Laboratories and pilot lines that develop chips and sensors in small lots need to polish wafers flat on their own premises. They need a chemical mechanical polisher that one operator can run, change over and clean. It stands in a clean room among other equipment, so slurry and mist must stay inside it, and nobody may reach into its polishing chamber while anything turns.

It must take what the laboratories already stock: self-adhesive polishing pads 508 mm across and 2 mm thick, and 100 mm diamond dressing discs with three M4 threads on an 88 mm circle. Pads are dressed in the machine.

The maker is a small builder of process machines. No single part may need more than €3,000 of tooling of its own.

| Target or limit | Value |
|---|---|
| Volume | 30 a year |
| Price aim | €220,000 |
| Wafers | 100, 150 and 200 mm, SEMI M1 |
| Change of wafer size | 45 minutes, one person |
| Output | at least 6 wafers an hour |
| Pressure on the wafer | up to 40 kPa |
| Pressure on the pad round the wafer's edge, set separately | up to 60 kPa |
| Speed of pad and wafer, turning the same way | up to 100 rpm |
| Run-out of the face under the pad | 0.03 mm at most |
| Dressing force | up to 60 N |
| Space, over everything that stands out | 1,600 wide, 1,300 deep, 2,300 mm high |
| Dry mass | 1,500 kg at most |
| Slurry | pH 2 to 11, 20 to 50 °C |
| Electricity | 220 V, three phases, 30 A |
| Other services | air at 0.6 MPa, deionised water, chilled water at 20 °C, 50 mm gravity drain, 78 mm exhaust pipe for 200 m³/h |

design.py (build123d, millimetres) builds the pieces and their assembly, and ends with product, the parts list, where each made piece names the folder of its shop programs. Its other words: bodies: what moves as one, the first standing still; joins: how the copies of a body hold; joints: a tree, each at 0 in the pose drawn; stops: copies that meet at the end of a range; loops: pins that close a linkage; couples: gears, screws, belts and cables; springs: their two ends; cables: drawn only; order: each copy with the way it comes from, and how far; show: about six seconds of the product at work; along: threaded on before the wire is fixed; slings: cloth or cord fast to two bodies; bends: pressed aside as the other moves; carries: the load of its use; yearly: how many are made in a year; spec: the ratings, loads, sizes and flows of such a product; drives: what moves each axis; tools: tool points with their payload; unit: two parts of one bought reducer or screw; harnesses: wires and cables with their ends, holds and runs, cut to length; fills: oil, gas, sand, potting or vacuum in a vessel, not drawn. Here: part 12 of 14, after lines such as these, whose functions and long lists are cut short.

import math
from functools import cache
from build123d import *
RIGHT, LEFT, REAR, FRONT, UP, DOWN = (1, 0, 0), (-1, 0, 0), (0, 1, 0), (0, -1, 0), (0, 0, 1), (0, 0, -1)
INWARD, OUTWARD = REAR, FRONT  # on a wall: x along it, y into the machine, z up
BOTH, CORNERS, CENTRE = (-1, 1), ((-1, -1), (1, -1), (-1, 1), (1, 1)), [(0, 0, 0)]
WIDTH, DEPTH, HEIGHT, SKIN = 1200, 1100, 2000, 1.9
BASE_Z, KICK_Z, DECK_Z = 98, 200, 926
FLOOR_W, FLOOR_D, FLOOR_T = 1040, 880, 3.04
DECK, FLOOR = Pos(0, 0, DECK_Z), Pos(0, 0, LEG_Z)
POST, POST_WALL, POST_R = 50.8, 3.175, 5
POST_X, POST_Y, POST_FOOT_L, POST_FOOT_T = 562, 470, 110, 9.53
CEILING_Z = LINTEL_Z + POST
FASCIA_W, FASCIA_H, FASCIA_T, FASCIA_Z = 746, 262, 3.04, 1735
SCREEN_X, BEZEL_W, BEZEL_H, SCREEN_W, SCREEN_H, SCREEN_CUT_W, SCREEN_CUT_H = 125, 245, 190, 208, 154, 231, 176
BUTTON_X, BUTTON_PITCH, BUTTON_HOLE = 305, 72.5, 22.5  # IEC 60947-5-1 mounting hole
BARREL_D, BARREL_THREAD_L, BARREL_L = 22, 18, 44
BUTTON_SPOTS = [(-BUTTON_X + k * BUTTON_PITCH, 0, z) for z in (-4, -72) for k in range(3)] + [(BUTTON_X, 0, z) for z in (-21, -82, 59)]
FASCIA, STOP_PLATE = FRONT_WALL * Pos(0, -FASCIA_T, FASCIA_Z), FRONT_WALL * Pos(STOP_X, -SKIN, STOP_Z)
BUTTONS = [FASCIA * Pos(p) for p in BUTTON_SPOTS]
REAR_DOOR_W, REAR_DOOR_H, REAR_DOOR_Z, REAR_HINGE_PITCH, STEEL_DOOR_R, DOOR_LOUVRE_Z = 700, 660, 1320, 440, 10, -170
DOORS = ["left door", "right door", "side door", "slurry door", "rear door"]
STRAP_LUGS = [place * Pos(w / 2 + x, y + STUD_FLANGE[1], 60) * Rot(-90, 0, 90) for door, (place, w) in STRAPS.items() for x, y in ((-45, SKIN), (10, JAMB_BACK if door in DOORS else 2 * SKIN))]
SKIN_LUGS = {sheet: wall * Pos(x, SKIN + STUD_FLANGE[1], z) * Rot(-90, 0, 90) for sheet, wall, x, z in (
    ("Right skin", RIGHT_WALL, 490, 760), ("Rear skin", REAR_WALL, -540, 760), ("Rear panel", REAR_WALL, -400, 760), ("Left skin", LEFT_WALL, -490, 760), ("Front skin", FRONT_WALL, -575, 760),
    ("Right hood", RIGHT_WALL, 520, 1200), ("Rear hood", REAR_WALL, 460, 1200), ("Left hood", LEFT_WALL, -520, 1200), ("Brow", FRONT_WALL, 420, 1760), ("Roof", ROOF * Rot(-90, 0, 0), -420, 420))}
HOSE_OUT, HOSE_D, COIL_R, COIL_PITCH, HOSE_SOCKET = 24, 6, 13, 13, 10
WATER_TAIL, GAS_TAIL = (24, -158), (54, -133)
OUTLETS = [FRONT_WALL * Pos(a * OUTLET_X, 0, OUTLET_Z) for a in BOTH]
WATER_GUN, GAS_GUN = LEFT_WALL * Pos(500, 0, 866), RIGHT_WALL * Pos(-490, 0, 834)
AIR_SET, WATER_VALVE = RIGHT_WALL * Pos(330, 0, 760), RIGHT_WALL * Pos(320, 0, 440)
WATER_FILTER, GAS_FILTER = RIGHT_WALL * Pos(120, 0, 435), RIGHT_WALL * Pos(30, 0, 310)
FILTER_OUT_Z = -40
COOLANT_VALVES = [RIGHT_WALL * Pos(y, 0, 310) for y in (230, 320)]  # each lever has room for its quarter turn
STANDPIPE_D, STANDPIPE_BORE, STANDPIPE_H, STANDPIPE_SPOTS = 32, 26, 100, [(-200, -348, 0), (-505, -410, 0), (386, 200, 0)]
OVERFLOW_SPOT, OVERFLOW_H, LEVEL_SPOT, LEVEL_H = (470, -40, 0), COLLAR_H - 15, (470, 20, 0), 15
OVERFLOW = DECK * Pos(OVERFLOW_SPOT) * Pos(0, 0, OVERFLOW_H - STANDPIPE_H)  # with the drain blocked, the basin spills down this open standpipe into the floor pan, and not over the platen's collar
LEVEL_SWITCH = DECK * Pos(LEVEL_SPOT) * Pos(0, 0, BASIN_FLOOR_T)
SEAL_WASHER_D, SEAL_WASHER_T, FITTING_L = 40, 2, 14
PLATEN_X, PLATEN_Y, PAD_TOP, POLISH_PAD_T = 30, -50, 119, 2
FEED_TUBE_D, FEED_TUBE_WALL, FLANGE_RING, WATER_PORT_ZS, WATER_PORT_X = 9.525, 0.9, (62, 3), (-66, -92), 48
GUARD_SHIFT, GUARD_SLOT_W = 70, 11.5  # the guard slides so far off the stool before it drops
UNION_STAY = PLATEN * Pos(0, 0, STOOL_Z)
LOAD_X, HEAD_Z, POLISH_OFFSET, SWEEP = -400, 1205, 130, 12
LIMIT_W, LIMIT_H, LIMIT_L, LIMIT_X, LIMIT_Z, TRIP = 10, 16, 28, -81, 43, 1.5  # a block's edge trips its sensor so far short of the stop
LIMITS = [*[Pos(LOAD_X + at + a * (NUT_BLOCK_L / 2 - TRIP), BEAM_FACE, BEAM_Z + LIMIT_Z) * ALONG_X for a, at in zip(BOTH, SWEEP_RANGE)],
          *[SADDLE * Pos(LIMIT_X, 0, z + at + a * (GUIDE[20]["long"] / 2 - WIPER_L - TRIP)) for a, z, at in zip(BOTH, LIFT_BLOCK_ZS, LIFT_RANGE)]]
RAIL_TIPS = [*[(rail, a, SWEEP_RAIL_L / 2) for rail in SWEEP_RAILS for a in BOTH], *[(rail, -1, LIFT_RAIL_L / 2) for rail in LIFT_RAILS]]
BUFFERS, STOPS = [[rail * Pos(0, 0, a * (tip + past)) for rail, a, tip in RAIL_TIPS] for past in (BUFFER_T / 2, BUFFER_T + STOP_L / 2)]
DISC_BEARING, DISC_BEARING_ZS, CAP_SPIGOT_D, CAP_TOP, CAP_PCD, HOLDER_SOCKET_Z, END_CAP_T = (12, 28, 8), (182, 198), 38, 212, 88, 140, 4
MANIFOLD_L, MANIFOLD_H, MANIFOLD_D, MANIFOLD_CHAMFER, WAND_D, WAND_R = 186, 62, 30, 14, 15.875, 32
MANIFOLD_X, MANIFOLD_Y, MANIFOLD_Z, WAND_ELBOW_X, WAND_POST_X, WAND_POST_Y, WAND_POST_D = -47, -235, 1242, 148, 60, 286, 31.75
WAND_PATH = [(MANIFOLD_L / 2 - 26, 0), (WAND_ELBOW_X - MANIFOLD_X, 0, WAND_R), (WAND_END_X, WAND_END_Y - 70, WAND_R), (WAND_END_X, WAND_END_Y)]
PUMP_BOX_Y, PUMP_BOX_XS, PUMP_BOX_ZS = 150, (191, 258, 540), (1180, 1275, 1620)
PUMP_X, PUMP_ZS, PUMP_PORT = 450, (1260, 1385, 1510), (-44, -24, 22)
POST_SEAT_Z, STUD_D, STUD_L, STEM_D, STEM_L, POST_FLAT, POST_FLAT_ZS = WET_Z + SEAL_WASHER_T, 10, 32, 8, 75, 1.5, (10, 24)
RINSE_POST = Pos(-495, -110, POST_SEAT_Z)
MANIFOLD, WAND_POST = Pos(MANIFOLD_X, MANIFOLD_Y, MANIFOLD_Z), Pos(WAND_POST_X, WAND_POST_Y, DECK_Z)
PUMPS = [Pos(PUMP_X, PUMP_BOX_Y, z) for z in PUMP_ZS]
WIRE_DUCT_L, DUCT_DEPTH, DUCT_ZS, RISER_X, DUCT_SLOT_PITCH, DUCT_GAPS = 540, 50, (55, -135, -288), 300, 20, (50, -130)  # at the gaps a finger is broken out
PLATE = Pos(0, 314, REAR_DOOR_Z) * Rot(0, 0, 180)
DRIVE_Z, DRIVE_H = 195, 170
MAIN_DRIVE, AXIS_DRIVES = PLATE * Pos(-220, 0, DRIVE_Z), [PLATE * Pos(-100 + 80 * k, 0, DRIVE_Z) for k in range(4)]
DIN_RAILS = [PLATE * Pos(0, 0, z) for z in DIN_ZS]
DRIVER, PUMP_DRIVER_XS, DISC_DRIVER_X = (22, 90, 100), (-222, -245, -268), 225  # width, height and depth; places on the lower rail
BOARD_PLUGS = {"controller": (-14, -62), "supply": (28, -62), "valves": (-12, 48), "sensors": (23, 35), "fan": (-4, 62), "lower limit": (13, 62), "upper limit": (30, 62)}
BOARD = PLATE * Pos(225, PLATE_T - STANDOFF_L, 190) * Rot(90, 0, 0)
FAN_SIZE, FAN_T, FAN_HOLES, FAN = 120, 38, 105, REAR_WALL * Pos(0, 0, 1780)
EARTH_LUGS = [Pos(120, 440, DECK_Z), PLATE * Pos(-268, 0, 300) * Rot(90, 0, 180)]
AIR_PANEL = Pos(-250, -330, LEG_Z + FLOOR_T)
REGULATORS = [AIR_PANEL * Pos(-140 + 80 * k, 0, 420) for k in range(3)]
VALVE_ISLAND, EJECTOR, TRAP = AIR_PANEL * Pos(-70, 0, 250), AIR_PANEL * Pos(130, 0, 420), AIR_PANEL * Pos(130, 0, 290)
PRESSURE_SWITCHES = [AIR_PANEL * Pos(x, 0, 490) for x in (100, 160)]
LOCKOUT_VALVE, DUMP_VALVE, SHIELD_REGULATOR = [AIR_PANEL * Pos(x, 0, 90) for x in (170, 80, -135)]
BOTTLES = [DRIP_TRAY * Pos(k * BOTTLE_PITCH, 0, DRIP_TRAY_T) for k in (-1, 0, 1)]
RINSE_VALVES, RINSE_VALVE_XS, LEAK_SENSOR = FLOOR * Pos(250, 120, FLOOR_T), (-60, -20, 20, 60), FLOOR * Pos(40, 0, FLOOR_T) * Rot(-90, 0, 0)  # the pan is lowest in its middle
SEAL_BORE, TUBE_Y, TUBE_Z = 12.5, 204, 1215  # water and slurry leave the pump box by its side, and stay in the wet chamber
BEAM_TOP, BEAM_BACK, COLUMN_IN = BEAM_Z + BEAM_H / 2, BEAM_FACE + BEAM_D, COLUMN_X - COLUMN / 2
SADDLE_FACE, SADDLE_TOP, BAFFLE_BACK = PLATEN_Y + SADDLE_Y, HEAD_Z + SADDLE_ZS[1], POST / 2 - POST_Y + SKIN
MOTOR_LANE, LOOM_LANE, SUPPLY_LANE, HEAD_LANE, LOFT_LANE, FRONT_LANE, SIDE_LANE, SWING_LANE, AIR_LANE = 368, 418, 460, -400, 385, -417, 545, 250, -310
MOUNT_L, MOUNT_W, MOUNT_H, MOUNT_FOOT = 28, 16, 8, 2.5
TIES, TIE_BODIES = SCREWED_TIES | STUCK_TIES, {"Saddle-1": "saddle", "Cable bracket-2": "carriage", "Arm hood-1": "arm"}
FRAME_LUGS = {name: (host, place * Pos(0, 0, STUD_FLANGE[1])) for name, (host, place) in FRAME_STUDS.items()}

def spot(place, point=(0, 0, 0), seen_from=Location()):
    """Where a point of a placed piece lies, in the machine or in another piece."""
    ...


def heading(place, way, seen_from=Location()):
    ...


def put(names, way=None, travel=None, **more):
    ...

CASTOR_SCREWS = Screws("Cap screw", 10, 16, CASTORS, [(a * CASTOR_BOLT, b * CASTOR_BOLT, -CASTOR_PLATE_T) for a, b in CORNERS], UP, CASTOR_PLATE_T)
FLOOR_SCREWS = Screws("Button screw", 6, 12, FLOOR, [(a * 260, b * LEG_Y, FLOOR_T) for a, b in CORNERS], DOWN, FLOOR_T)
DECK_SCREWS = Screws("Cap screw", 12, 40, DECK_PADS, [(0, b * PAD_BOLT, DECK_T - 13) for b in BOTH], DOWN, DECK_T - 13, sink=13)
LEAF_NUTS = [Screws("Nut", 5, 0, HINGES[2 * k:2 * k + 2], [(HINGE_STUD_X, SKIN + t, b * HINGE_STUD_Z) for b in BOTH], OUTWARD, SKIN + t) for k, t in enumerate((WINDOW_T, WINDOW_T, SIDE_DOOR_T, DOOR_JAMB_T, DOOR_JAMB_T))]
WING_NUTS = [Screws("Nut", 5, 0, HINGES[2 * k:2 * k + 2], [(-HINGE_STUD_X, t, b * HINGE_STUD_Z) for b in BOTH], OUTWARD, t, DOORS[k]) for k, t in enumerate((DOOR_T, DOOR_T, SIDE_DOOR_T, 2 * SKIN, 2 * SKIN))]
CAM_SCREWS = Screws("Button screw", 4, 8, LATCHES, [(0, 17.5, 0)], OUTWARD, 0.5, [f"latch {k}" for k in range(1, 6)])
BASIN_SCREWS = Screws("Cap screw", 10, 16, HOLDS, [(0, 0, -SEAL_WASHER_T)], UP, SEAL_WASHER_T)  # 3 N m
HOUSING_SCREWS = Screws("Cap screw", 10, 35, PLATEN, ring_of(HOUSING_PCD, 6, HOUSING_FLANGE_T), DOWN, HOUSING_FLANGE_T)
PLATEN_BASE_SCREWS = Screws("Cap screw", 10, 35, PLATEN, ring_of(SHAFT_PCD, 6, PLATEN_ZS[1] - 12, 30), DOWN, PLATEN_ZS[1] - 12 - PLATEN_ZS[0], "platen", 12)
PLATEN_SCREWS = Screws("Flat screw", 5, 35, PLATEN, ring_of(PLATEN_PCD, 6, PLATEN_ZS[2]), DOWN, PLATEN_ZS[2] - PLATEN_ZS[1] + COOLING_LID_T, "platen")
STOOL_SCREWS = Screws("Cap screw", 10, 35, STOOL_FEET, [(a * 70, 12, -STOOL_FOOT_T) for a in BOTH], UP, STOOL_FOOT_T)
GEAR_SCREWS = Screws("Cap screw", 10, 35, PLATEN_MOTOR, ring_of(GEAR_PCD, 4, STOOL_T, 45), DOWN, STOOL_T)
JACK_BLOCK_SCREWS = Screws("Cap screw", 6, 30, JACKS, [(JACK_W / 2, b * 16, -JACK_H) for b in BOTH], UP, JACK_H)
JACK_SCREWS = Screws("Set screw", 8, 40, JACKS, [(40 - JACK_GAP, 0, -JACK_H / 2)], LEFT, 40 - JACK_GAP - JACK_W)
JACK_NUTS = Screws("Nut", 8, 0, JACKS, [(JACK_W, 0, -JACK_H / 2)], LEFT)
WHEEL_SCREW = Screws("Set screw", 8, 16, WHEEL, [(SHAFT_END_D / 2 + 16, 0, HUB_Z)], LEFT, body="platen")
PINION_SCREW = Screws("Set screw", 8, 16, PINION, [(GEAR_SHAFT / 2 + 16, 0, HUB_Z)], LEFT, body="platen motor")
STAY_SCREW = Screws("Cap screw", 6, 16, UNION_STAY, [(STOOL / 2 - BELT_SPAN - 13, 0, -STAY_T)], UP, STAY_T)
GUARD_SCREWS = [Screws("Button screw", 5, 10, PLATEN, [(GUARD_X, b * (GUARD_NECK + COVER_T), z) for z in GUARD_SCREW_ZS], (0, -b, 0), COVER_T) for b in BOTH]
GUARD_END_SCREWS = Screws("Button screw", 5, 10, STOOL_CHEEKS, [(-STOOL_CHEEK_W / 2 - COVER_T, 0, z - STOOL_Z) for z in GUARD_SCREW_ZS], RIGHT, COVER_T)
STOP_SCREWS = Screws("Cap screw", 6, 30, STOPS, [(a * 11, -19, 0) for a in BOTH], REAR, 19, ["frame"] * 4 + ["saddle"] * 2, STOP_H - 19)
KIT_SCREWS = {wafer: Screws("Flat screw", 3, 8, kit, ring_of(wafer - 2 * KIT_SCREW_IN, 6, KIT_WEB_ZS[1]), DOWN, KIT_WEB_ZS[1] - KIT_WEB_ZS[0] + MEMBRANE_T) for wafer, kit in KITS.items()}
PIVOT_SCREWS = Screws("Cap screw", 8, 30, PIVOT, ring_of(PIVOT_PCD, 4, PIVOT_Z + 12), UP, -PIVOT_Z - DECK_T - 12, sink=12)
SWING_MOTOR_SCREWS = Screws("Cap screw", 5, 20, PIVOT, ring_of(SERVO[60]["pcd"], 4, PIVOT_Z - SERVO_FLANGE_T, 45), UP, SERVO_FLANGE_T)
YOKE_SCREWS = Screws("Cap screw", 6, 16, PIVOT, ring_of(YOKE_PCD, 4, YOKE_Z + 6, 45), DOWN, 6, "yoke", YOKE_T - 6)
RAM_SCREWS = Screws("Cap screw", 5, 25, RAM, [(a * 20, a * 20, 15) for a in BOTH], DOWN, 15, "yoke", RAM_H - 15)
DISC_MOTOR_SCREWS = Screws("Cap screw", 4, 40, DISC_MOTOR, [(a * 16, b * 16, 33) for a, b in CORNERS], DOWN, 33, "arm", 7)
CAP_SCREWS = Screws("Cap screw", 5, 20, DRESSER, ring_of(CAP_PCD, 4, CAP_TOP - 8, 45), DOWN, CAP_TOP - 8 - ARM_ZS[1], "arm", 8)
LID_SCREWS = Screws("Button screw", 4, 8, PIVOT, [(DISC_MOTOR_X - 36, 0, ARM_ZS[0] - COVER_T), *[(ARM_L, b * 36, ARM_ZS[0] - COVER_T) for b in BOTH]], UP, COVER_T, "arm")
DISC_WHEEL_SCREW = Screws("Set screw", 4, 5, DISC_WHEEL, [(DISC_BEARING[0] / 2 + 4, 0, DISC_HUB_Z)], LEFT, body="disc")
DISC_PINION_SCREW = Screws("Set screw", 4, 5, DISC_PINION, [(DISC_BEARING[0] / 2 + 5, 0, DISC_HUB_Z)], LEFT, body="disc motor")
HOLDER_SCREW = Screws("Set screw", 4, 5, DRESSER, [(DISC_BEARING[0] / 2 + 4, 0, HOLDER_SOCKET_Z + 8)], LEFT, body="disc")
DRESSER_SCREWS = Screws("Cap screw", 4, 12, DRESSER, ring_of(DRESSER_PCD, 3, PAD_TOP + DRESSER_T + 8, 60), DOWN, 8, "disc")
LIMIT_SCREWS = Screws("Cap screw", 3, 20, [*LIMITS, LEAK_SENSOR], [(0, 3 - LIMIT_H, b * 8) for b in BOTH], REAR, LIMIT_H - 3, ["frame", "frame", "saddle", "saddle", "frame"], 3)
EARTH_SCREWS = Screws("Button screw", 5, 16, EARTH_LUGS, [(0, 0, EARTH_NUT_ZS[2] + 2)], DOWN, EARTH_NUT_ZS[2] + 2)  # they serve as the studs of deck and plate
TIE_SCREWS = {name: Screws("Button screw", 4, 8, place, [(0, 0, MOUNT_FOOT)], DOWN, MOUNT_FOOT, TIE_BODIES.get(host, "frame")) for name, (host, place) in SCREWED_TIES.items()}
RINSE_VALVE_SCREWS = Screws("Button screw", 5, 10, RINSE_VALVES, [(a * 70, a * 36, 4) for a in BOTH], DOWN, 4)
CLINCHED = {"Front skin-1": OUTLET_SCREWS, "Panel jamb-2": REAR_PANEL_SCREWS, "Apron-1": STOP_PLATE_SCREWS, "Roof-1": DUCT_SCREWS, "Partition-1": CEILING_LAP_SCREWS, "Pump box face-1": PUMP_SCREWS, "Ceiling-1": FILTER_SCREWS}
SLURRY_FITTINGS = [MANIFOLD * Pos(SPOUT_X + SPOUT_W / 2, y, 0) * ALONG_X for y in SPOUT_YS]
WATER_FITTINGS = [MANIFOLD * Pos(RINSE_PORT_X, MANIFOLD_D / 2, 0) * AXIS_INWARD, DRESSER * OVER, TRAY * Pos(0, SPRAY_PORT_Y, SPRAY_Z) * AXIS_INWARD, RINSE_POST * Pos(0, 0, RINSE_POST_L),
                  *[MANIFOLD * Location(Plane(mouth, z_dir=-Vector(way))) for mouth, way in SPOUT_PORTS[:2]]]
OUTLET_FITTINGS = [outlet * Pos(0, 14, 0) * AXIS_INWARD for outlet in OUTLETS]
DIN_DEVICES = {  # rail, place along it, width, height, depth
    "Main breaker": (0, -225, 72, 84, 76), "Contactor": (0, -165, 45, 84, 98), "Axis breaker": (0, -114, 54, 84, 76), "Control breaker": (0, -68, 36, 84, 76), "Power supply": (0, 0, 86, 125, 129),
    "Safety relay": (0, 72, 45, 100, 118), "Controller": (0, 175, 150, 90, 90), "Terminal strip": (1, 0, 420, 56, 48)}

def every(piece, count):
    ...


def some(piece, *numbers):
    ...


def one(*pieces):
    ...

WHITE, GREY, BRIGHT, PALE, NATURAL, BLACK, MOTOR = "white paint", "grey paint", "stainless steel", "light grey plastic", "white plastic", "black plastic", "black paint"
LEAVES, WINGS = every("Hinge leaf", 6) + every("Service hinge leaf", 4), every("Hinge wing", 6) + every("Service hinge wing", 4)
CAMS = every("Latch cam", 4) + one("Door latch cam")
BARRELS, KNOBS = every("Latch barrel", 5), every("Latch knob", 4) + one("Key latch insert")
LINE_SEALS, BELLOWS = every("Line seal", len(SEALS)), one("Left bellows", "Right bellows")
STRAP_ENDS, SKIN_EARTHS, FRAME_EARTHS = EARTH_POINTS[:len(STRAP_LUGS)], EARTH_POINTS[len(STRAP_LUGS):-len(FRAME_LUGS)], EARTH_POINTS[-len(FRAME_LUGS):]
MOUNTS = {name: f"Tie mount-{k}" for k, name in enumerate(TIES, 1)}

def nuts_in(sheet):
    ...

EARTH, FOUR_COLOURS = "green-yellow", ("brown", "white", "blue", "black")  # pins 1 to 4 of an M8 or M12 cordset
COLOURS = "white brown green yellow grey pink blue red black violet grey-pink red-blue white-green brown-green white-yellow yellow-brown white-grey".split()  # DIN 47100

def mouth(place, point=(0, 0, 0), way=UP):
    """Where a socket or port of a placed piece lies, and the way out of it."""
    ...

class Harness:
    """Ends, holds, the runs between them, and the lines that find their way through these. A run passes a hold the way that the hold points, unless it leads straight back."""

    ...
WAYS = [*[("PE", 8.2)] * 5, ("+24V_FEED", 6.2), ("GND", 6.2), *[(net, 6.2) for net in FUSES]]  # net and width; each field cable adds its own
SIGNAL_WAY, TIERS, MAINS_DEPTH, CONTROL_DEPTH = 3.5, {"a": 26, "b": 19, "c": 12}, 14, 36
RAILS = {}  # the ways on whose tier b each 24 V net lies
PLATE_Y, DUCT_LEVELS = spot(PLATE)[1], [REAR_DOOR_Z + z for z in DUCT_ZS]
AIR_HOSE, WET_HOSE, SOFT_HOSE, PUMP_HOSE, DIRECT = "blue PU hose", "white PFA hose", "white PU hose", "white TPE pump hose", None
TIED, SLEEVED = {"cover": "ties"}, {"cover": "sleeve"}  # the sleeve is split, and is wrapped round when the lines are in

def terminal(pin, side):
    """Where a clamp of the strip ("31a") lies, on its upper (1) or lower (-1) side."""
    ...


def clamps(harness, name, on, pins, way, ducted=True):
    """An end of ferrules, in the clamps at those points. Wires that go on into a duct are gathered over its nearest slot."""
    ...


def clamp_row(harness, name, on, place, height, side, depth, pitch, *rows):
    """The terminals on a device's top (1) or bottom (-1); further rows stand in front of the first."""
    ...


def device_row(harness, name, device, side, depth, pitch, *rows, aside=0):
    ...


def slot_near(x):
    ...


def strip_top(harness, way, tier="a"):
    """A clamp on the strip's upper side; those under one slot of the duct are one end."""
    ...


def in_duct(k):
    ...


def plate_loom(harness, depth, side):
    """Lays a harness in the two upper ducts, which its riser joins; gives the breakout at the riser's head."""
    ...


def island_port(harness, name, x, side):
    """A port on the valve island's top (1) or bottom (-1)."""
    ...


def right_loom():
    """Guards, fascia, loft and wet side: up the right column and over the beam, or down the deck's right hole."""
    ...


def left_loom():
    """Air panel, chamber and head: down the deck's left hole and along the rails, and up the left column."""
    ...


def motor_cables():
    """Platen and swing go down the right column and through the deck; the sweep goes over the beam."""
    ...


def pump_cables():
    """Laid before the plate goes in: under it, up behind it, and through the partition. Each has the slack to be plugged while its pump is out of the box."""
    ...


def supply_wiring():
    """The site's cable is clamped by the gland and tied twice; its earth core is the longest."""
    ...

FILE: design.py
def mains_wiring():
    """On the plate, at the bottom of the ducts. The contactor's terminals have two clamps each, and the axis drives' plugs loop through."""
    h = Harness("Mains wiring", "Terminal strip-1")
    device_row(h, "main out", "Main breaker", -1, MAINS_DEPTH, 18, "2 4 6")
    device_row(h, "contactor in", "Contactor", -1, MAINS_DEPTH - 4, 14, "1 3 5", "1b 3b 5b", aside=5)
    device_row(h, "contactor out", "Contactor", 1, MAINS_DEPTH - 4, 14, "2 4 6", "2b 4b 6b", aside=5)
    device_row(h, "axis in", "Axis breaker", 1, MAINS_DEPTH, 18, "1 3 5")
    device_row(h, "axis out", "Axis breaker", -1, MAINS_DEPTH, 18, "2 4 6")
    device_row(h, "control in", "Control breaker", -1, MAINS_DEPTH, 18, "1 3")
    device_row(h, "control out", "Control breaker", 1, MAINS_DEPTH, 18, "2 4")
    device_row(h, "supply in", "Power supply", 1, MAINS_DEPTH, 7, "L N PE")
    clamp_row(h, "platen drive", "Platen drive-1", MAIN_DRIVE, DRIVE_H, -1, MAINS_DEPTH, 10, "L1 L2 L3 PE")
    drives = [h.end(f"drive {k}", f"Axis drive-{k}", "pluggable 5.08 8", *mouth(drive, (0, -18, -DRIVE_H / 2), DOWN), row=RIGHT, keyed="coding pin 8") for k, drive in enumerate(AXIS_DRIVES, 1)]
    for k, phase in enumerate(("L1", "L2", "L3")):
        inlet, outlet = 2 * k + 1, 2 * k + 2
        h.wire(f"2{phase}", f"main out.{outlet}", f"contactor in.{inlet}", 6, "black", 16)
        h.wire(f"3{phase}", f"contactor out.{outlet}", f"platen drive.{phase}", 6, "black", 10)
        h.wire(f"3{phase}", f"contactor out.{outlet}b", f"axis in.{inlet}", 6, "black", 6)
        for source, drive, amps in zip(["axis out", *drives], drives, (6, 5.7, 4.5, 2.3)):
            h.wire(f"4{phase}", f"{source}.{outlet}", f"{drive}.{inlet}", 1.5, "black", amps)
        if k < 2:
            h.wire(f"2{phase}", f"contactor in.{inlet}b", f"control in.{inlet}", 6, "black", 2.4)
            h.wire(f"5{phase}", f"control out.{outlet}", f"supply in.{'LN'[k]}", 1.5, "black", 2.4)
    h.wire("PE", strip_top(h, 2), "platen drive.PE", 6, EARTH)
    h.wire("PE", strip_top(h, 3), "plate.1", 6, EARTH)
    h.wire("PE", strip_top(h, 4), "supply in.PE", 1.5, EARTH)
    for source, drive in zip([strip_top(h, 5), *[f"{drive}.8" for drive in drives]], drives):
        h.wire("PE", source, f"{drive}.7", 1.5, EARTH)
    head = plate_loom(h, MAINS_DEPTH, 1)
    h.end("plate", EARTH_SCREWS.names[1][0], "ring M5", spot(EARTH_LUGS[1]), heading(Rot(0, 35, 0), RIGHT), row=REAR)
    h.run(head, (RISER_X, PLATE_Y + MAINS_DEPTH, 1520), (RISER_X + 8, PLATE_Y + 6, REAR_DOOR_Z + WIRE_DUCT_L / 2), "plate", **in_duct(4))
    return h


def control_wiring():
    """The plate's 24 V wires, at the top of the ducts and in the other riser."""
    h = Harness("Control wiring", "Terminal strip-1")
    drivers = ["PUMP1", "PUMP2", "PUMP3", "DISC"]
    inputs = [*[net for net in BUTTON_NETS if net.startswith("BUTTON")], "WAFER", "SWEEP_LEFT", "SWEEP_RIGHT"]
    lamps = [net for net in BUTTON_NETS if net.startswith(("LAMP", "BUZZER"))]
    analogue = [*[f"{name}_{signal}" for name in PRESSURES for signal in ("SET", "IS")], "RS485_A", "RS485_B"]
    commands = [f"{driver}_{signal}" for driver in drivers for signal in ("RUN", "SPEED")]
    _, x, _, height, _ = DIN_DEVICES["Controller"]
    for k, (name, pins) in enumerate((("commands", commands), ("lamps", lamps), ("inputs", inputs), ("analogue", analogue), ("controller feed", ["L+", "M", "SAFE", "RESET"]))):
        clamp_row(h, name, "Controller-1", DIN_RAILS[0] * Pos(x - 55 + k * DUCT_SLOT_PITCH, 0, 0), height, -1, CONTROL_DEPTH - 4, SIGNAL_WAY, " ".join(pins[::2]), " ".join(pins[1::2]))
    device_row(h, "supply out", "Power supply", -1, CONTROL_DEPTH, 7, "plus minus")
    device_row(h, "relay feed", "Safety relay", 1, CONTROL_DEPTH, 5, "A1 A2 S34", aside=-12)
    device_row(h, "relay top", "Safety relay", 1, CONTROL_DEPTH, 5, "13 23 33 43", aside=8)
    device_row(h, "relay foot", "Safety relay", -1, CONTROL_DEPTH - 4, 5, "S11 S12 S21 S22 Y32", "14 24 34 44", aside=5)
    device_row(h, "coil", "Contactor", 1, CONTROL_DEPTH + 4, 9, "A1 A2 21 22")
    for k, (driver, x) in enumerate(zip(drivers, (*PUMP_DRIVER_XS, DISC_DRIVER_X)), 1):
        clamp_row(h, driver.lower(), f"Motor driver-{k}", DIN_RAILS[1] * Pos(x + 4 * (k < 4), 0, 0), DRIVER[1], 1, CONTROL_DEPTH - 4, 5, "V G RUN", "Vb Gb SPEED")
    logic = [h.end(f"logic {k}", on, "pluggable 3.81 4", *mouth(drive, (0, -CONTROL_DEPTH - 6, -DRIVE_H / 2), DOWN), row=RIGHT, keyed="all carry the same nets")
             for k, (on, drive) in enumerate(zip(["Platen drive-1", *every("Axis drive", 4)], [MAIN_DRIVE, *AXIS_DRIVES]))][::-1]

    def link(net, a, b, amps=0.02):
        h.wire(net, a or strip_top(h, net), b, 4 if amps > 5 else 0.75, "white-blue" if net == "GND" else "blue", amps)

    def feed(net, plus, minus, amps):
        link(net, None, plus, amps)
        link("GND", strip_top(h, net, "c"), minus, amps)

    link("+24V_FEED", None, "supply out.plus", 12)
    link("GND", None, "supply out.minus", 12)
    feed("+24V_CONTROLLER", "controller feed.L+", "controller feed.M", 0.6)
    feed("+24V_SAFETY", "relay feed.A1", "relay feed.A2", 0.15)
    feed("SUPPLY", "supply.1", "supply.2", 1.9)
    feed("+24V_DRIVES", f"{logic[0]}.1", f"{logic[0]}.3", 2)
    for a, b in zip(logic, logic[1:]):
        link("+24V_DRIVES", f"{a}.2", f"{b}.1", 1.6)
        link("GND", f"{a}.4", f"{b}.3", 1.6)
    for net in ("+24V_INPUTS", "+24V_REGULATORS"):
        link(net, None, strip_top(h, RAILS[net][0], "b"), 0.4)

    # safety relay: both channels, a reset through the contactor's mirror contact, and four outputs
    for net, pin in (("GUARD_A0", "S11"), ("GUARD_A6", "S12"), ("GUARD_B0", "S21"), ("GUARD_B6", "S22"), ("DUMP", "44")):
        link(net, None, f"relay foot.{pin}", 0.09)
    link("SAFE", "relay foot.Y32", "controller feed.SAFE")
    link("RESET", "controller feed.RESET", "coil.21")
    link("RESET_CHECKED", "coil.22", "relay feed.S34")
    for pin, amps in (("13", 0.25), ("43", 0.09)):
        WAYS.append(("+24V_SAFETY", SIGNAL_WAY))
        link("+24V_SAFETY", strip_top(h, len(WAYS)), f"relay top.{pin}", amps)
    link("+24V_SAFETY", strip_top(h, "+24V_SAFETY", "b"), strip_top(h, len(WAYS), "b"), 0.35)
    link("CONTACTOR", "relay foot.14", "coil.A1", 0.25)
    link("GND", strip_top(h, "+24V_INPUTS", "c"), "coil.A2", 0.25)
    for net, contact, first in (("+24V_PUMPS", 2, "pump1"), ("+24V_DISC", 3, "disc")):
        feed(net, f"relay top.{contact}3", f"{first}.G", 3.2)
        link(f"{net}_SAFE", f"relay foot.{contact}4", f"{first}.V", 3.2)
    for a, b in (("pump1", "pump2"), ("pump2", "pump3")):
        link("+24V_PUMPS_SAFE", f"{a}.Vb", f"{b}.V", 2.1)
        link("GND", f"{a}.Gb", f"{b}.G", 2.1)

    # controller and board
    for name, nets in (("inputs", inputs), ("lamps", lamps), ("analogue", analogue)):
        for net in nets:
            link(net, None, f"{name}.{net}")
    for net in commands:
        driver, signal = net.split("_")
        link(net, f"commands.{net}", f"{driver.lower()}.{signal}")
    valves = [("+24V", strip_top(h, RAILS["+24V"][0], "b"), 1.4), *[(f"LOAD{k}", strip_top(h, f"LOAD{k}"), 0.25) for k in range(15)]]
    sensors = [*[(f"SENSOR{k}", strip_top(h, f"SENSOR{k}"), 0.02) for k in range(10)], *[(net, strip_top(h, RAILS["+24V"][-1], tier), 0.3) for net, tier in (("+24V", "b"), ("GND", "c"))]]
    head = plate_loom(h, CONTROL_DEPTH, -1)
    x, _, z = h.exits[h.board("supply", "J1", keyed="coding pin 1")][0]
    top, clear = PLATE_Y + CONTROL_DEPTH, PLATE_Y + DUCT_DEPTH + 22
    h.run(head, (-RISER_X, top, slot_near(z)), (32 - RISER_X, top, slot_near(z)), (32 - RISER_X, clear, z), (x, clear, z), "supply", dressed=True)

    # the board's two cables lie under the wires, and come down to it out of the riser's open end
    lane, level, over, behind = -RISER_X - 10, DUCT_LEVELS[1] + 2, REAR_DOOR_Z + WIRE_DUCT_L / 2 + 60, PLATE_Y + 110
    for plug, ref, cores, d, depth in (("valves", "J2", valves, 8.8, 14), ("sensors", "J4", sensors, 7.7, 24)):
        x, _, z = h.exits[h.board(plug, ref)][0]
        y, jacket = PLATE_Y + depth, f"jacket {plug}"
        h.run("duct2 at -140", (-152, top, level), (-175, y, level), h.end(jacket, None, "strip", (-195, y, level), RIGHT), dressed=True)
        h.run(jacket, (lane, y, level), (lane, y, over - depth), (lane, behind - depth, over - depth), (lane, behind - depth, z), (x, behind - depth, z), plug, **in_duct(5))
        h.cable(f"{len(cores)}x0.34 cable", d, jacket, plug, [(net, k, k, colour, amps) for k, ((net, _, amps), colour) in enumerate(zip(cores, COLOURS), 1)])
        for k, ((net, clamp, amps), colour) in enumerate(zip(cores, COLOURS), 1):
            h.wire(net, clamp, f"{jacket}.{k}", 0.34, colour, amps)
    return h


def data_leads():
    """The board's ribbon, and the field bus from drive to drive."""
    h = Harness("Data leads", "Terminal strip-1")
    face, x = DIN_RAILS[0] * Pos(0, -DIN_DEVICES["Controller"][4], 0), spot(BOARD, (*BOARD_PLUGS["controller"], 0), PLATE)[0]
    h.end("ribbon header", "Controller-1", "IDC 34", *mouth(face, (x, 0, 15), OUTWARD), row=RIGHT, exit=UP)
    h.run(h.board("controller", "J7", exit=DOWN), *[spot(PLATE, (x, y, z)) for y, z in ((-22, 105), (-93, 70))], "ribbon header", dressed=True)
    h.cable("ribbon 34-way", 1, "controller", "ribbon header", amps=0.1)
    source = h.end("bus master", "Controller-1", "RJ45", *mouth(face, (153, 0, 10), OUTWARD), row=RIGHT)
    for k, (on, drive) in enumerate(zip([*every("Axis drive", 4)[::-1], "Platen drive-1"], [*AXIS_DRIVES[::-1], MAIN_DRIVE]), 1):
        inlet = h.end(f"bus in {k}", on, "RJ45", *mouth(drive, (9, -146, -DRIVE_H / 2), DOWN), row=RIGHT, keyed="marker sleeve")
        h.run(source, inlet)
        h.cable("Cat6 patch cable", 5.5, source, inlet, amps=0.05)
        if drive is not MAIN_DRIVE:
            source = h.end(f"bus out {k}", on, "RJ45", *mouth(drive, (-9, -146, -DRIVE_H / 2), DOWN), row=RIGHT, keyed="marker sleeve")
    return h

def front_loom():
    """Made on the front before this is hung: the buttons' plug, the stop button's lead and the data socket's."""
    h = Harness("Front", "@front")
    y, z = BUTTON_PLUG[1], FASCIA_Z + 30
    pins = {net: f"button plug.{k}" for k, net in enumerate(BUTTON_NETS, 1)}
    h.end("button plug", None, "D-sub 25", BUTTON_PLUG, LEFT, row=REAR, mates="Right loom.buttons")
    h.end("commons", None, "splice", (-115, y, z - 40), UP)
    h.wire("+24V_INPUTS", pins["+24V_INPUTS"], "commons.1", 0.25, "red", 0.05)
    h.wire("GND", pins["GND"], "commons.2", 0.25, "black", 0.17)
    h.run("button plug", (-115, y, BUTTON_PLUG[2]), "commons", dressed=True, **SLEEVED)
    columns = [h.hold(f"column {k}", (x, y, z), (math.copysign(1, x), 0, 0)) for k, x in enumerate([*[spot(button)[0] + 20 for button in BUTTONS[:3]], BUTTON_X - 25], 1)]
    h.run("commons", (-115, y, z), *columns[2::-1], dressed=True, **SLEEVED)
    h.run("commons", (-115, y, z), "screen1", "screen2", columns[3], dressed=True, **SLEEVED)
    for k, (on, button) in enumerate(zip(FASCIA_DEVICES, BUTTONS)):
        name, (x, _, level) = on.lower().replace("-", " "), spot(button)
        sources = {"BUZZER": pins["BUZZER"]} if on == "Buzzer-1" else {"+24V_INPUTS": "commons.1", **{net: pins[net] for net in (f"BUTTON{k}", f"LAMP{k}")}}
        h.end(name, on, f"JST XH {len(sources) + 1}", *mouth(button, (0, BARREL_L, 0), INWARD), row=RIGHT, keyed="marker sleeve")
        behind = y + 8 * (level < FASCIA_Z - 50)
        h.run(columns[3 if x > 0 else k % 3], (x, behind, z), (x, behind, level), name, dressed=True)
        for pin, (net, source) in enumerate({**sources, "GND": "commons.2"}.items(), 1):
            h.wire(net, source, f"{name}.{pin}", 0.25, {"GND": "black", "+24V_INPUTS": "red"}.get(net, "blue"), 0.02)
    h.end("data socket", "Data socket-1", "lead", *mouth(BUTTONS[8], (0, BARREL_L, 0), INWARD))
    h.run("data socket", h.end("screen", "Screen case-1", "USB-A", *mouth(FASCIA, (SCREEN_X + 90, 40, BUTTON_SPOTS[8][2]), INWARD), row=RIGHT))
    h.cable("USB cable", 4, "data socket", "screen", amps=0.5)
    h.end("stop button", "Emergency stop button-1", "lead", *mouth(STOP_PLATE, (BARREL_D / 2 - 1, 30, 0), RIGHT))
    h.run(h.end("stop plug", None, "M12 4", STOP_PLUG, DOWN, mates="Right loom.stop"), "post3", "stop button")
    h.cable("4x0.34 PUR cable", 5, "stop plug", "stop button", [(f"GUARD_{net}", pin, pin, colour, 0.05) for pin, (net, colour) in enumerate(zip(("A0", "A1", "B0", "B1"), FOUR_COLOURS), 1)])
    return h


def sensor_leads():
    """The lift limits' leads are tied down before the carriage covers them. The level switch's lead gets its plug when it is through the basin's floor."""
    def lead(harness, sensor, plug, signal):
        harness.cable("3x0.25 PUR cable", 4.3, sensor, plug, [("+24V", 1, 1, "brown", 0.05), ("GND", 3, 3, "blue", 0.05), (signal, 4, 4, "black", 0.01)])

    lift, level = Harness("Lift limit leads", "Energy chain-1"), Harness("Level switch lead", "Level switch-1")
    for k, name in enumerate(("lower limit", "upper limit")):
        plug = lift.end(f"{name} plug", None, "M8 4", LIFT_PLUGS[k], DOWN, mates=f"Left loom.{name} sensor", body="saddle", keyed="marker sleeve")
        lead(lift, lift.end(name, f"Limit sensor-{k + 3}", "lead", *mouth(LIMITS[k + 2], (0, -LIMIT_H / 2, LIMIT_L / 2))), plug, f"SENSOR{k + 10}")
        lift.run(plug, "saddle1")
    lift.run("saddle1", "upper limit", dressed=True)
    lift.run("saddle1", *[(LOAD_X - x, SADDLE_FACE - 10, z) for x, z in ((89, 1728), (89, 1686), (83, 1668))], "saddle2", "saddle3", "saddle4", "lower limit", dressed=True)
    lead(level, level.end("switch", "Level switch-1", "lead", *mouth(LEVEL_SWITCH, (0, 0, -10), DOWN)), level.end("plug", None, "M8 4", LEVEL_PLUG, FRONT, mates="Right loom.level switch", fitted_in_place=True), "SENSOR1")
    level.run("plug", "level1", (*LEVEL_SPOT[:2], 790), "switch")
    return lift, level


def fan_lead():
    h = Harness("Fan lead", "@rear hood")
    h.end("motor", "Fan-1", "lead", *mouth(FAN, (FAN_SIZE / 2, 14, -30), RIGHT))
    x, _, z = h.exits[h.board("fan", "J3", keyed="coding pin 2")][0]
    h.run("motor", "fan_lead", (x, 520, 1745), (x, 470, z), "fan")
    h.cable("2x0.25 cable", 4, "fan", "motor", [("+24V", 1, 1, "red", 0.25), ("LOAD15", 2, 2, "black", 0.25)])
    return h


def earth_straps():
    """Each skin has a strap of its own, so that none loses its earth when another is taken off."""
    deck = Harness("Deck earth", "@air panel")
    clamps(deck, "strip", "Terminal strip-1", {"5a": terminal("5a", -1)}, DOWN, False)
    deck.end("deck", EARTH_SCREWS.names[0][0], "ring M5", *mouth(EARTH_LUGS[0], way=RIGHT), row=UP)
    deck.run("strip", (175, 385, 1055), (180, 435, DECK_Z + 8), "deck")
    deck.wire("PE", "strip.5a", "deck.1", 6, EARTH)
    straps = [deck]
    hung = {"access panel": "@access panel", "slurry door": "@slurry door", "rear door": "@rear door", **dict.fromkeys(SKIN_LUGS, "@air panel")}
    pairs = [*zip(STRAP_LUGS[::2], STRAP_LUGS[1::2]), *zip(SKIN_LUGS.values(), [place for _, place in FRAME_LUGS.values()])]
    for (name, after), lugs in zip(hung.items(), pairs):
        h, drop = Harness(f"{name.capitalize()} strap", after), STRAP_DROPS.get(name, 80)
        way = [spot(lug, (drop, 0, 14)) for lug in lugs]
        if name == "Roof":  # it hangs behind the beam, clear of the chain's tow arm
            way[:1] = [(-455, BEAM_BACK + 14, z) for z in (1985, way[1][2])]
        h.run(h.stud("skin", lugs[0], LEFT if name == "Roof" else None), *way, h.stud("frame", lugs[1]))
        h.wire("PE", "skin.1", "frame.1", 4, f"{EARTH} flex")
        straps.append(h)
    return straps


def air_tubes():
    """On the air panel, in push-in fittings."""
    h = Harness("Air panel tubes", "Valve island-1")
    h.hose(AIR_HOSE, 10, h.port("lockout outlet", "Lockout valve-1", LOCKOUT_VALVE, (-25, -22, 0), LEFT), DIRECT, h.port("dump inlet", "Dump valve-1", DUMP_VALVE, (25, -22, 0), RIGHT))
    h.hose(AIR_HOSE, 10, h.port("dump outlet", "Dump valve-1", DUMP_VALVE, (0, -22, 20)), 124, island_port(h, "island inlet", 90, -1))
    h.hose(AIR_HOSE, 6, h.port("lockout branch", "Lockout valve-1", LOCKOUT_VALVE, (0, -22, 20)), *[spot(AIR_PANEL, p) for p in ((170, -22, 150), (75, -14, 155), (75, -14, 230))],
           h.port("vacuum section", "Valve island-1", VALVE_ISLAND, (100, -14, -20), RIGHT))
    for k, regulator in enumerate(REGULATORS):
        for a, way in zip(BOTH, ("in", "out")):
            h.hose(AIR_HOSE, 6, island_port(h, f"island {k + 1} {way}", -82 + 60 * k + 10 * a, 1), DIRECT, h.port(f"regulator {k + 1} {way}", f"Pressure regulator-{k + 1}", regulator, (a * 12, -25, -36), DOWN))
    h.hose(AIR_HOSE, 6, island_port(h, "ejector valve", 68, 1), spot(EJECTOR, (-68, -11, -50)), h.port("ejector inlet", "Vacuum ejector-1", EJECTOR, (-35, -11, 0), LEFT))
    h.hose(AIR_HOSE, 6, island_port(h, "vacuum valve", 92, 1), DIRECT, h.port("ejector suction", "Vacuum ejector-1", EJECTOR, (0, -11, -18), DOWN))
    h.hose(AIR_HOSE, 6, h.port("wafer valve", "Valve island-1", VALVE_ISLAND, (100, -14, 20), RIGHT), DIRECT, h.port("trap inlet", "Water trap-1", TRAP, (-27, -27, 0), LEFT))
    h.hose(AIR_HOSE, 4, island_port(h, "island gauge", 80, 1), (-228, -385, 520), h.port("air switch", "Pressure switch-1", PRESSURE_SWITCHES[0], (0, -40, -27), DOWN))
    h.hose(AIR_HOSE, 4, h.port("trap gauge", "Water trap-1", TRAP, (10, -40, 15)), DIRECT, h.port("vacuum switch", "Pressure switch-2", PRESSURE_SWITCHES[1], (0, -40, -27), DOWN))
    return h


def utility_hoses():
    """From the fittings on the right wall."""
    h = Harness("Utility hoses", "@right skin")

    def wall(name, on, place, z=0):
        return h.port(name, on, place, (0, 16, z), INWARD)

    h.hose(AIR_HOSE, 10, wall("air set", "Air set-1", AIR_SET), "air1", "air2", (SIDE_LANE - 20, -190, 772), "air3", "air4", (-50, -240, 830), "air5", (-15, -255, 380), (-12, -255, 267), (-12, -352, 267),
           h.port("lockout inlet", "Lockout valve-1", LOCKOUT_VALVE, (25, -22, 0), RIGHT))
    h.hose(WET_HOSE, HOSE_D, wall("gas filter", "Gas filter-1", GAS_FILTER), (SIDE_LANE - 5, 30, 310), (SIDE_LANE, -10, 765), "air2", (SIDE_LANE, -260, 775), (505, -350, 775), (505, -470, 775),
           h.port("gas outlet", "Outlet fitting-2", OUTLET_FITTINGS[1], after="@front skin"))
    h.hose(WET_HOSE, 12, wall("water valve", "Water valve-1", WATER_VALVE), (490, 320, 440), (490, 120, 435), wall("filter inlet", "Water filter-1", WATER_FILTER))
    h.hose(WET_HOSE, 12, wall("filter outlet", "Water filter-1", WATER_FILTER, FILTER_OUT_Z), DIRECT, h.port("rinse inlet", "Rinse valves-1", RINSE_VALVES, (85 + FITTING_L, 0, 20), RIGHT))
    for k, (valve, z) in enumerate(zip(COOLANT_VALVES, WATER_PORT_ZS), 1):
        h.hose("dark blue EPDM hose", 14, wall(f"coolant valve {k}", f"Coolant valve-{k}", valve), (480 - 40 * k, spot(valve)[1], 310), (440 - 40 * k, PLATEN_Y, spot(UNION_STAY)[2] + z),
               h.port(f"union {k}", "Water union case-1", UNION_STAY, (WATER_PORT_X, 0, z), RIGHT))
    return h


def wet_tubes():
    """Water and slurry. The ties on the slurry arm are releasable, as the arm is drawn out for a change of pad."""
    h = Harness("Wet tubes", "Fan nozzle-1")  # while the pump box is still open above
    jets, pad, cup, gun = [h.port(f"{name} valve", "Rinse valves-1", RINSE_VALVES, (x, -17, 50)) for name, x in zip(("jets", "pad", "cup", "gun"), RINSE_VALVE_XS)]
    tail, cup_floor, tray, post, spout, spout_link = [h.port(name, f"Water fitting-{k + 1}", WATER_FITTINGS[k]) for k, name in enumerate(("tail nozzle", "cup", "tray", "post head", "spout", "spout link"))]
    h.hose(WET_HOSE, 8, jets, (185, 145, 870), "jets1", "jets2", (-480, 150, 870), (-495, -110, 790), h.port("post foot", "Push-in union-1", RINSE_POST, (0, 0, -STEM_L - 20), DOWN))
    h.hose(SOFT_HOSE, 8, post, (-495, -110, 1040), (-495, 175, 1040), (-400, 175, 1121), tray)
    h.hose(SOFT_HOSE, 8, spout_link, 88, (-38, -174, MANIFOLD_Z), tail)
    h.hose(WET_HOSE, 8, cup, (285, 90, 865), "water1", (330, -215, 778), "water2", (380, -400, 780), cup_floor)
    h.hose(WET_HOSE, HOSE_D, gun, h.port("water outlet", "Outlet fitting-1", OUTLET_FITTINGS[0], after="@front skin"))
    h.run(gun, (315, 90, 865), "water1")
    h.run("water2", (310, -505, 800), "gun1", "gun2", "gun3", (-480, -475, 850), "water outlet")

    (x, y, _), box_floor, box_side = STANDPIPE_SPOTS[2], h.seal(7, DOWN), h.seal(6)
    elbow, heel = [Vector(spot(MANIFOLD, (*corner[:2], -WAND_D / 2 - 6.5))) for corner in WAND_PATH[1:3]]
    ties = [h.hold(f"slurry arm {k}", heel + (elbow - heel) * share, (elbow - heel).normalized(), tie="Slurry arm-1") for k, share in enumerate((0.25, 0.55), 1)]
    h.run("slurry1", (345, 60, 810), (350, 170, 790), h.hold("under deck", (x, y, 865), UP), h.seal(3), box_floor, **TIED)
    h.run(box_side, (70, TUBE_Y, TUBE_Z), *ties, **TIED)
    h.hose(WET_HOSE, 8, pad, spout)
    h.run(pad, (x - 10, y, 640), "under deck")
    h.run(box_floor, box_side)
    before, behind, riser = PUMP_BOX_Y + PUMP_PORT[1], PUMP_BOX_Y + 24, PUMP_BOX_Y + 40
    h.run(box_floor, h.hold("suction", (x, riser, 1315), UP))
    h.run(h.hold("delivery", (340, PUMP_BOX_Y + 20, 1340), DOWN), box_side)
    h.run(ties[1], spout)
    for k, (bottle, pump, fitting) in enumerate(zip(BOTTLES, PUMPS, SLURRY_FITTINGS), 1):
        dip = h.port(f"bottle {k}", f"Slurry bottle-{k}", bottle, (0, 0, 4), after="Slurry bottle-1")
        inlet, outlet = [h.port(f"pump {k} {name}", f"Slurry pump-{k}", pump, (*PUMP_PORT[:2], b * PUMP_PORT[2]), LEFT) for name, b in zip(("in", "out"), BOTH)]
        low, high = [h.exits[port][0].Z for port in (inlet, outlet)]
        h.hose(PUMP_HOSE, 4, dip, inlet)
        h.hose(PUMP_HOSE, 4, outlet, h.port(f"spout {k}", f"Slurry fitting-{k}", fitting))
        h.run(dip, spot(bottle, (0, 0, 380)), (365, -200, 860), "slurry1")
        h.run(*([box_floor, (x, y - 4, low)] if k == 1 else ["suction", (x, riser, low)]), (x, before, low), inlet)
        h.run(outlet, (x, before, high), (x, behind, high), *([(335, 185, TUBE_Z + 8), box_side] if k == 1 else [(340, behind, high - 15), "delivery"]))
        h.run(ties[1], f"spout {k}")
    return h


def gun_tails():
    """The straight end of each coiled hose."""
    h = Harness("Gun tails", "Gas gun-1")
    water, gas = [h.end(f"{name.lower()} coil", f"{name} hose-1", "lead", *mouth(outlet, (tail[0], -HOSE_OUT, tail[1]))) for name, outlet, tail in zip(("Water", "Gas"), OUTLETS, (WATER_TAIL, GAS_TAIL))]
    h.hose(SOFT_HOSE, HOSE_D, water, *[spot(OUTLETS[0], p) for p in ((-15, -56, -122), (-120, -30, -175))], h.end("water gun", "Water gun-1", "fitting", spot(WATER_GUN, (0, -103, -152)), DOWN))
    h.hose(SOFT_HOSE, HOSE_D, gas, *[spot(OUTLETS[1], p) for p in ((88, -18, -85), (118, 28, -168))], h.end("gas gun", "Gas gun-1", "fitting", spot(GAS_GUN, (0, -65, -114)), DOWN))
    return h


FASCIA_DEVICES = ["Green button-1", "White button-1", "Buzzer-1", "Red button-1", "White button-2", "Yellow button-1", "White button-3", "Yellow button-2"]
BUTTON_NETS = {"+24V_INPUTS": 0.05, "GND": 0.17, "BUZZER": 0.02, **{f"{kind}{k}": 0.02 for kind in ("BUTTON", "LAMP") for k, on in enumerate(FASCIA_DEVICES) if on != "Buzzer-1"}}
PRESSURES = "WAFER_AIR", "RING_AIR", "DISC_AIR"
BUTTON_PLUG, STOP_PLUG = (-40, -POST_Y, CEILING_Z + 9), (POST_X, -POST_Y - POST / 2 - 11, 1195)  # the plug pairs at which the front comes off
LEVEL_PLUG, LIFT_PLUGS = spot(TIES["level1"][1], (-70, 0, MOUNT_H + 2.5)), [(LOAD_X - x, SADDLE_FACE - 16, 1855) for x in (84, 71)]
STRAP_DROPS = {"access panel": 180, "slurry door": 110, "rear door": 120, "Rear panel": 200, "Brow": 48}
HARNESSES = [right_loom(), left_loom(), motor_cables(), pump_cables(), supply_wiring(), mains_wiring(), control_wiring(), data_leads(), front_loom(), *sensor_leads(), fan_lead(), *earth_straps(), air_tubes(), utility_hoses(), wet_tubes(), gun_tails()]

# The overflow's hose hangs straight down, and ends free above the floor pan
OVERFLOW_HOSE = {"d": STANDPIPE_D, "finish": NATURAL, "through": [["frame", spot(OVERFLOW), DOWN], ["frame", spot(FLOOR * Pos(OVERFLOW_SPOT), (0, 0, FLOOR_T + 12)), DOWN]]}


# ---------------------------------------------------------------- order of assembly

def group(name, steps, way=None, travel=None, **more):
    """Built aside, then brought in as one."""
    return [{"group": name, "steps": steps}, put("@" + name, way, travel, **more)]


def bearing(name, k):
    return [f"{name} inner-{k}", f"{name} outer-{k}"]


def hang(k, way, steps):
    """A door with its hinges, and the nuts that hold these to the wall."""
    hinges = [put([LEAVES[i], WINGS[i]], way, 30) for i in (2 * k, 2 * k + 1)]
    return [*group(DOORS[k], [*steps, *hinges, *WING_NUTS[k].fit()], way, 60), *LEAF_NUTS[k].fit()]


def fit_latch(k, out, inside):
    return [put([BARRELS[k - 1], KNOBS[k - 1]], out, 30), put(f"Latch nut-{k}", inside, 25), put(CAMS[k - 1], inside, 20), *CAM_SCREWS.fit(k - 1)]


def fit_stops(*numbers):
    """End stops, each with its buffer glued on first."""
    return [step for k in numbers for step in (*group(f"end stop {k}", [put(f"End stop-{k}"), put(f"Buffer-{k}", heading(STOPS[k - 1], (0, 0, -RAIL_TIPS[k - 1][1])), 10)], FRONT, 40), *STOP_SCREWS.fit(k - 1))]


def press_nuts(sheet):
    screws = CLINCHED[sheet]
    return put(nuts_in(sheet), heading(screws.places[0], screws.way), 8)


def fit_earth(sheet):
    """A skin's own stud, with the nut for its earth strap."""
    k = list(SKIN_LUGS).index(sheet)
    return [put(name, heading(SKIN_LUGS[sheet], UP), 12) for name in SKIN_EARTHS[k]]


def fit_strap(k, inside):
    """The nuts of a door's earth strap, on their two studs."""
    return [put(nut, inside, 12) for _, nut in STRAP_ENDS[2 * k:2 * k + 2]]


def fit_holds(*hosts):
    """The tie mounts and earth studs that stand on those copies."""
    steps, sides = [], {}
    for name, (host, place) in TIES.items():
        if host in hosts:
            sides.setdefault((host, heading(place, UP)), []).append(name)
    for (_, way), names in sides.items():
        screws = [TIE_SCREWS[name].names[0][0] for name in names if name in TIE_SCREWS]
        steps += [put(copies, way, 15) for copies in ([MOUNTS[name] for name in names], screws) if copies]
    for k, (host, place) in enumerate(FRAME_LUGS.values()):
        if host in hosts:
            steps += [put(name, heading(place, UP), 12) for name in FRAME_EARTHS[k]]
    return steps


def store_kit(wafer):
    """The head's change parts for that wafer, built up and stood in the rack."""
    backbone, ring, plate, membrane = [f"{piece} {wafer}-1" for piece in ("Ring backbone", "Retaining ring", "Membrane plate", "Membrane")]
    return group(f"kit {wafer}", [put(backbone), put(ring, FRONT, 15), *group(f"membrane {wafer}", [put(plate), put(membrane, FRONT, 20)], FRONT, 20), *KIT_SCREWS[wafer].fit()], UP, 30)


ORDER = [
    put("Base side rail-1"), put(every("Base cross rail", 2), RIGHT, 50), put("Base side rail-2", RIGHT, 50), put(every("Foot plate", 4), DOWN, 20),
    put(every("Leg", 4), UP, 50), put(every("Deck side rail", 2), UP, 50), put(every("Deck cross rail", 2), UP, 100), put(every("Deck pad", 4), UP, 30),
    put(some("Tube plug", 1, 2, 5, 6), FRONT, 25), put(some("Tube plug", 3, 4, 7, 8), REAR, 25), put(every("Castor", 4), FRONT, 100), *CASTOR_SCREWS.singly(20), *group("floor pan", [put("Floor pan-1"), put("Floor kerb-1", UP, 30), put("Floor kerb-2", UP, 30)], FRONT, 900), *FLOOR_SCREWS.fit(),
    *fit_holds("Floor pan-1", *every("Leg", 4), *every("Deck side rail", 2), *every("Deck cross rail", 2)), put(one("Rinse valves", "Leak sensor"), UP, 20), *RINSE_VALVE_SCREWS.fit(), *LIMIT_SCREWS.fit(4),
    # the deck takes the platen's spindle and drive on trestles, and is then hoisted onto the frame
    *group("deck", [
        put("Deck-1"),
        *group("platen spindle", [put("Platen housing-1"), put(bearing("Platen bearing", 1), UP, 50), put("Platen seal-1", UP, 20), put("Platen spindle-1", UP, 340),
                                  put(bearing("Platen bearing", 2), DOWN, 130), put("Platen tab washer-1", DOWN, 110), put("Platen locknut-1", DOWN, 110), put("Platen key-1", LEFT, 20)], UP, 300),
        *HOUSING_SCREWS.fit(), put("Platen pulley-1", DOWN, 90), put("Pulley circlip-1", DOWN, 20), *WHEEL_SCREW.fit(),
        *group("platen drive", [put("Stool plate-1"), put(every("Stool cheek", 2), UP, 30), put(every("Stool foot", 2), UP, 30), put(one("Platen motor case", "Platen motor shaft"), DOWN, 120), *GEAR_SCREWS.fit(),
                                put("Motor key-1", LEFT, 20), put("Motor pulley-1", UP, 90), *PINION_SCREW.fit()], DOWN, 50),
        *STOOL_SCREWS.fit(), put("Platen belt-1", in_place="wound"), *[step for k in (0, 1) for step in group(f"belt jack {k + 1}", [put(f"Jack block-{k + 1}"), *JACK_SCREWS.fit(k), *JACK_NUTS.fit(k)], DOWN, 30)], *JACK_BLOCK_SCREWS.fit(),
        *fit_holds("Deck-1", "Stool cheek-2")], UP, 700),
    *DECK_SCREWS.fit(), put(every("Riser post", 4), UP, 50),
    # basin and platen
    *group("basin", [put("Basin floor-1"), put(one("Platen collar", "Pivot collar", "Rinse cup") + some("Standpipe", 1, 2, 3, *range(5, 11)), UP, 30), put(["Drain spigot-1", "Standpipe-4", *every("Basin stub", 5)], DOWN, 50), put(every("Basin end wall", 2), UP, 30), put(every("Basin side wall", 2), UP, 180)], UP, 260),
    put(some("Post washer", *range(2, 7)), DOWN, 10), *BASIN_SCREWS.singly(via=[("z", 500)]), put("Water fitting-2", DOWN, 50), put(["Level switch-1", *LINE_SEALS[:3]], UP, 20), put("Flange O-ring-1", UP, 20),

    *group("platen base", [put("Platen base-1"), put("Cooling lid-1", UP, 20), *group("coolant tube", [put("Tube nipple-1"), put("Coolant tube-1", DOWN, 20)], DOWN, 40)], UP, 500),
    *PLATEN_BASE_SCREWS.fit(), put("Platen-1", UP, 30), *PLATEN_SCREWS.fit(), put("Polishing pad-1", UP, 20), put("Splash ring-1", UP, 180),
    *group("belt guard", [put("Belt guard-1"), put("Guard floor-1", DOWN, 20)], path=[[GUARD_SHIFT, 0, 0], [0, 0, -260]]),
    *[step for screws, b in zip(GUARD_SCREWS, BOTH) for step in screws.singly(via=[("y", b * 220), ("z", 500), ("y", b * DEPTH)])],
    put("Guard end-1", path=[[-20, 0, 0], [0, 0, -260], [-300, 0, 0]]), *GUARD_END_SCREWS.singly(via=[("x", -450), ("z", 500), ("x", -WIDTH)]),
    put("Union stay-1", DOWN, 20), *STAY_SCREW.fit(), put(one("Water union rotor", "Water union case"), DOWN, 140), put("Guide pin-4", DOWN, 35),
    # conditioner
    # the pivot is pressed on the bench: the post while a tube backs the upper inner ring, then the lower bearing by a sleeve on both its rings
    *group("pivot", [put("Pivot housing-1"), put(bearing("Pivot bearing", 1), UP, 30), put("Pivot post-1", UP, 150), put(bearing("Pivot bearing", 2), DOWN, 50), put("Pivot tab washer-1", DOWN, 30), put("Pivot locknut-1", DOWN, 30)], DOWN, 140),
    *PIVOT_SCREWS.fit(), put("Pivot skirt-1", UP, 30), put(one("Swing motor case", "Swing motor shaft"), DOWN, 50), *SWING_MOTOR_SCREWS.singly(25),
    put("Yoke-1", UP, 30), *YOKE_SCREWS.fit(), put(one("Load cylinder case", "Load cylinder rod"), UP, 100), *RAM_SCREWS.fit(),
    *group("conditioner arm", [put("Conditioner arm-1"), put("Arm bush-1", FRONT, 20), put("Arm bush-2", REAR, 20), put("Disc bearing cap-1", UP, 30), *CAP_SCREWS.fit(), put(bearing("Disc bearing", 1), DOWN, 40), put("Disc spacer-1", UP, 30), put(bearing("Disc bearing", 2), UP, 30),
                               put("Disc spindle-1", UP, 90), put("Sealing cap-1", UP, 20), put("Shim ring-1", DOWN, 50),
                               put(one("Disc motor case", "Disc motor shaft"), UP, 50), *DISC_MOTOR_SCREWS.fit(), put(every("Disc pulley", 2), DOWN, 50), *[step for screw in (DISC_WHEEL_SCREW, DISC_PINION_SCREW) for step in screw.singly(8, [("z", DECK_Z + HOLDER_SOCKET_Z)])],
                               put("Circlip-1", DOWN, 30), put("Disc belt-1", in_place="wound"), put("Belt lid-1", DOWN, 30), *LID_SCREWS.fit(), put("V-ring-1", DOWN, 25),
                               *group("disc", [put("Disc holder-1"), put("Diamond disc-1", DOWN, 20), *DRESSER_SCREWS.fit()], DOWN, 30), *HOLDER_SCREW.fit()], UP, 100),
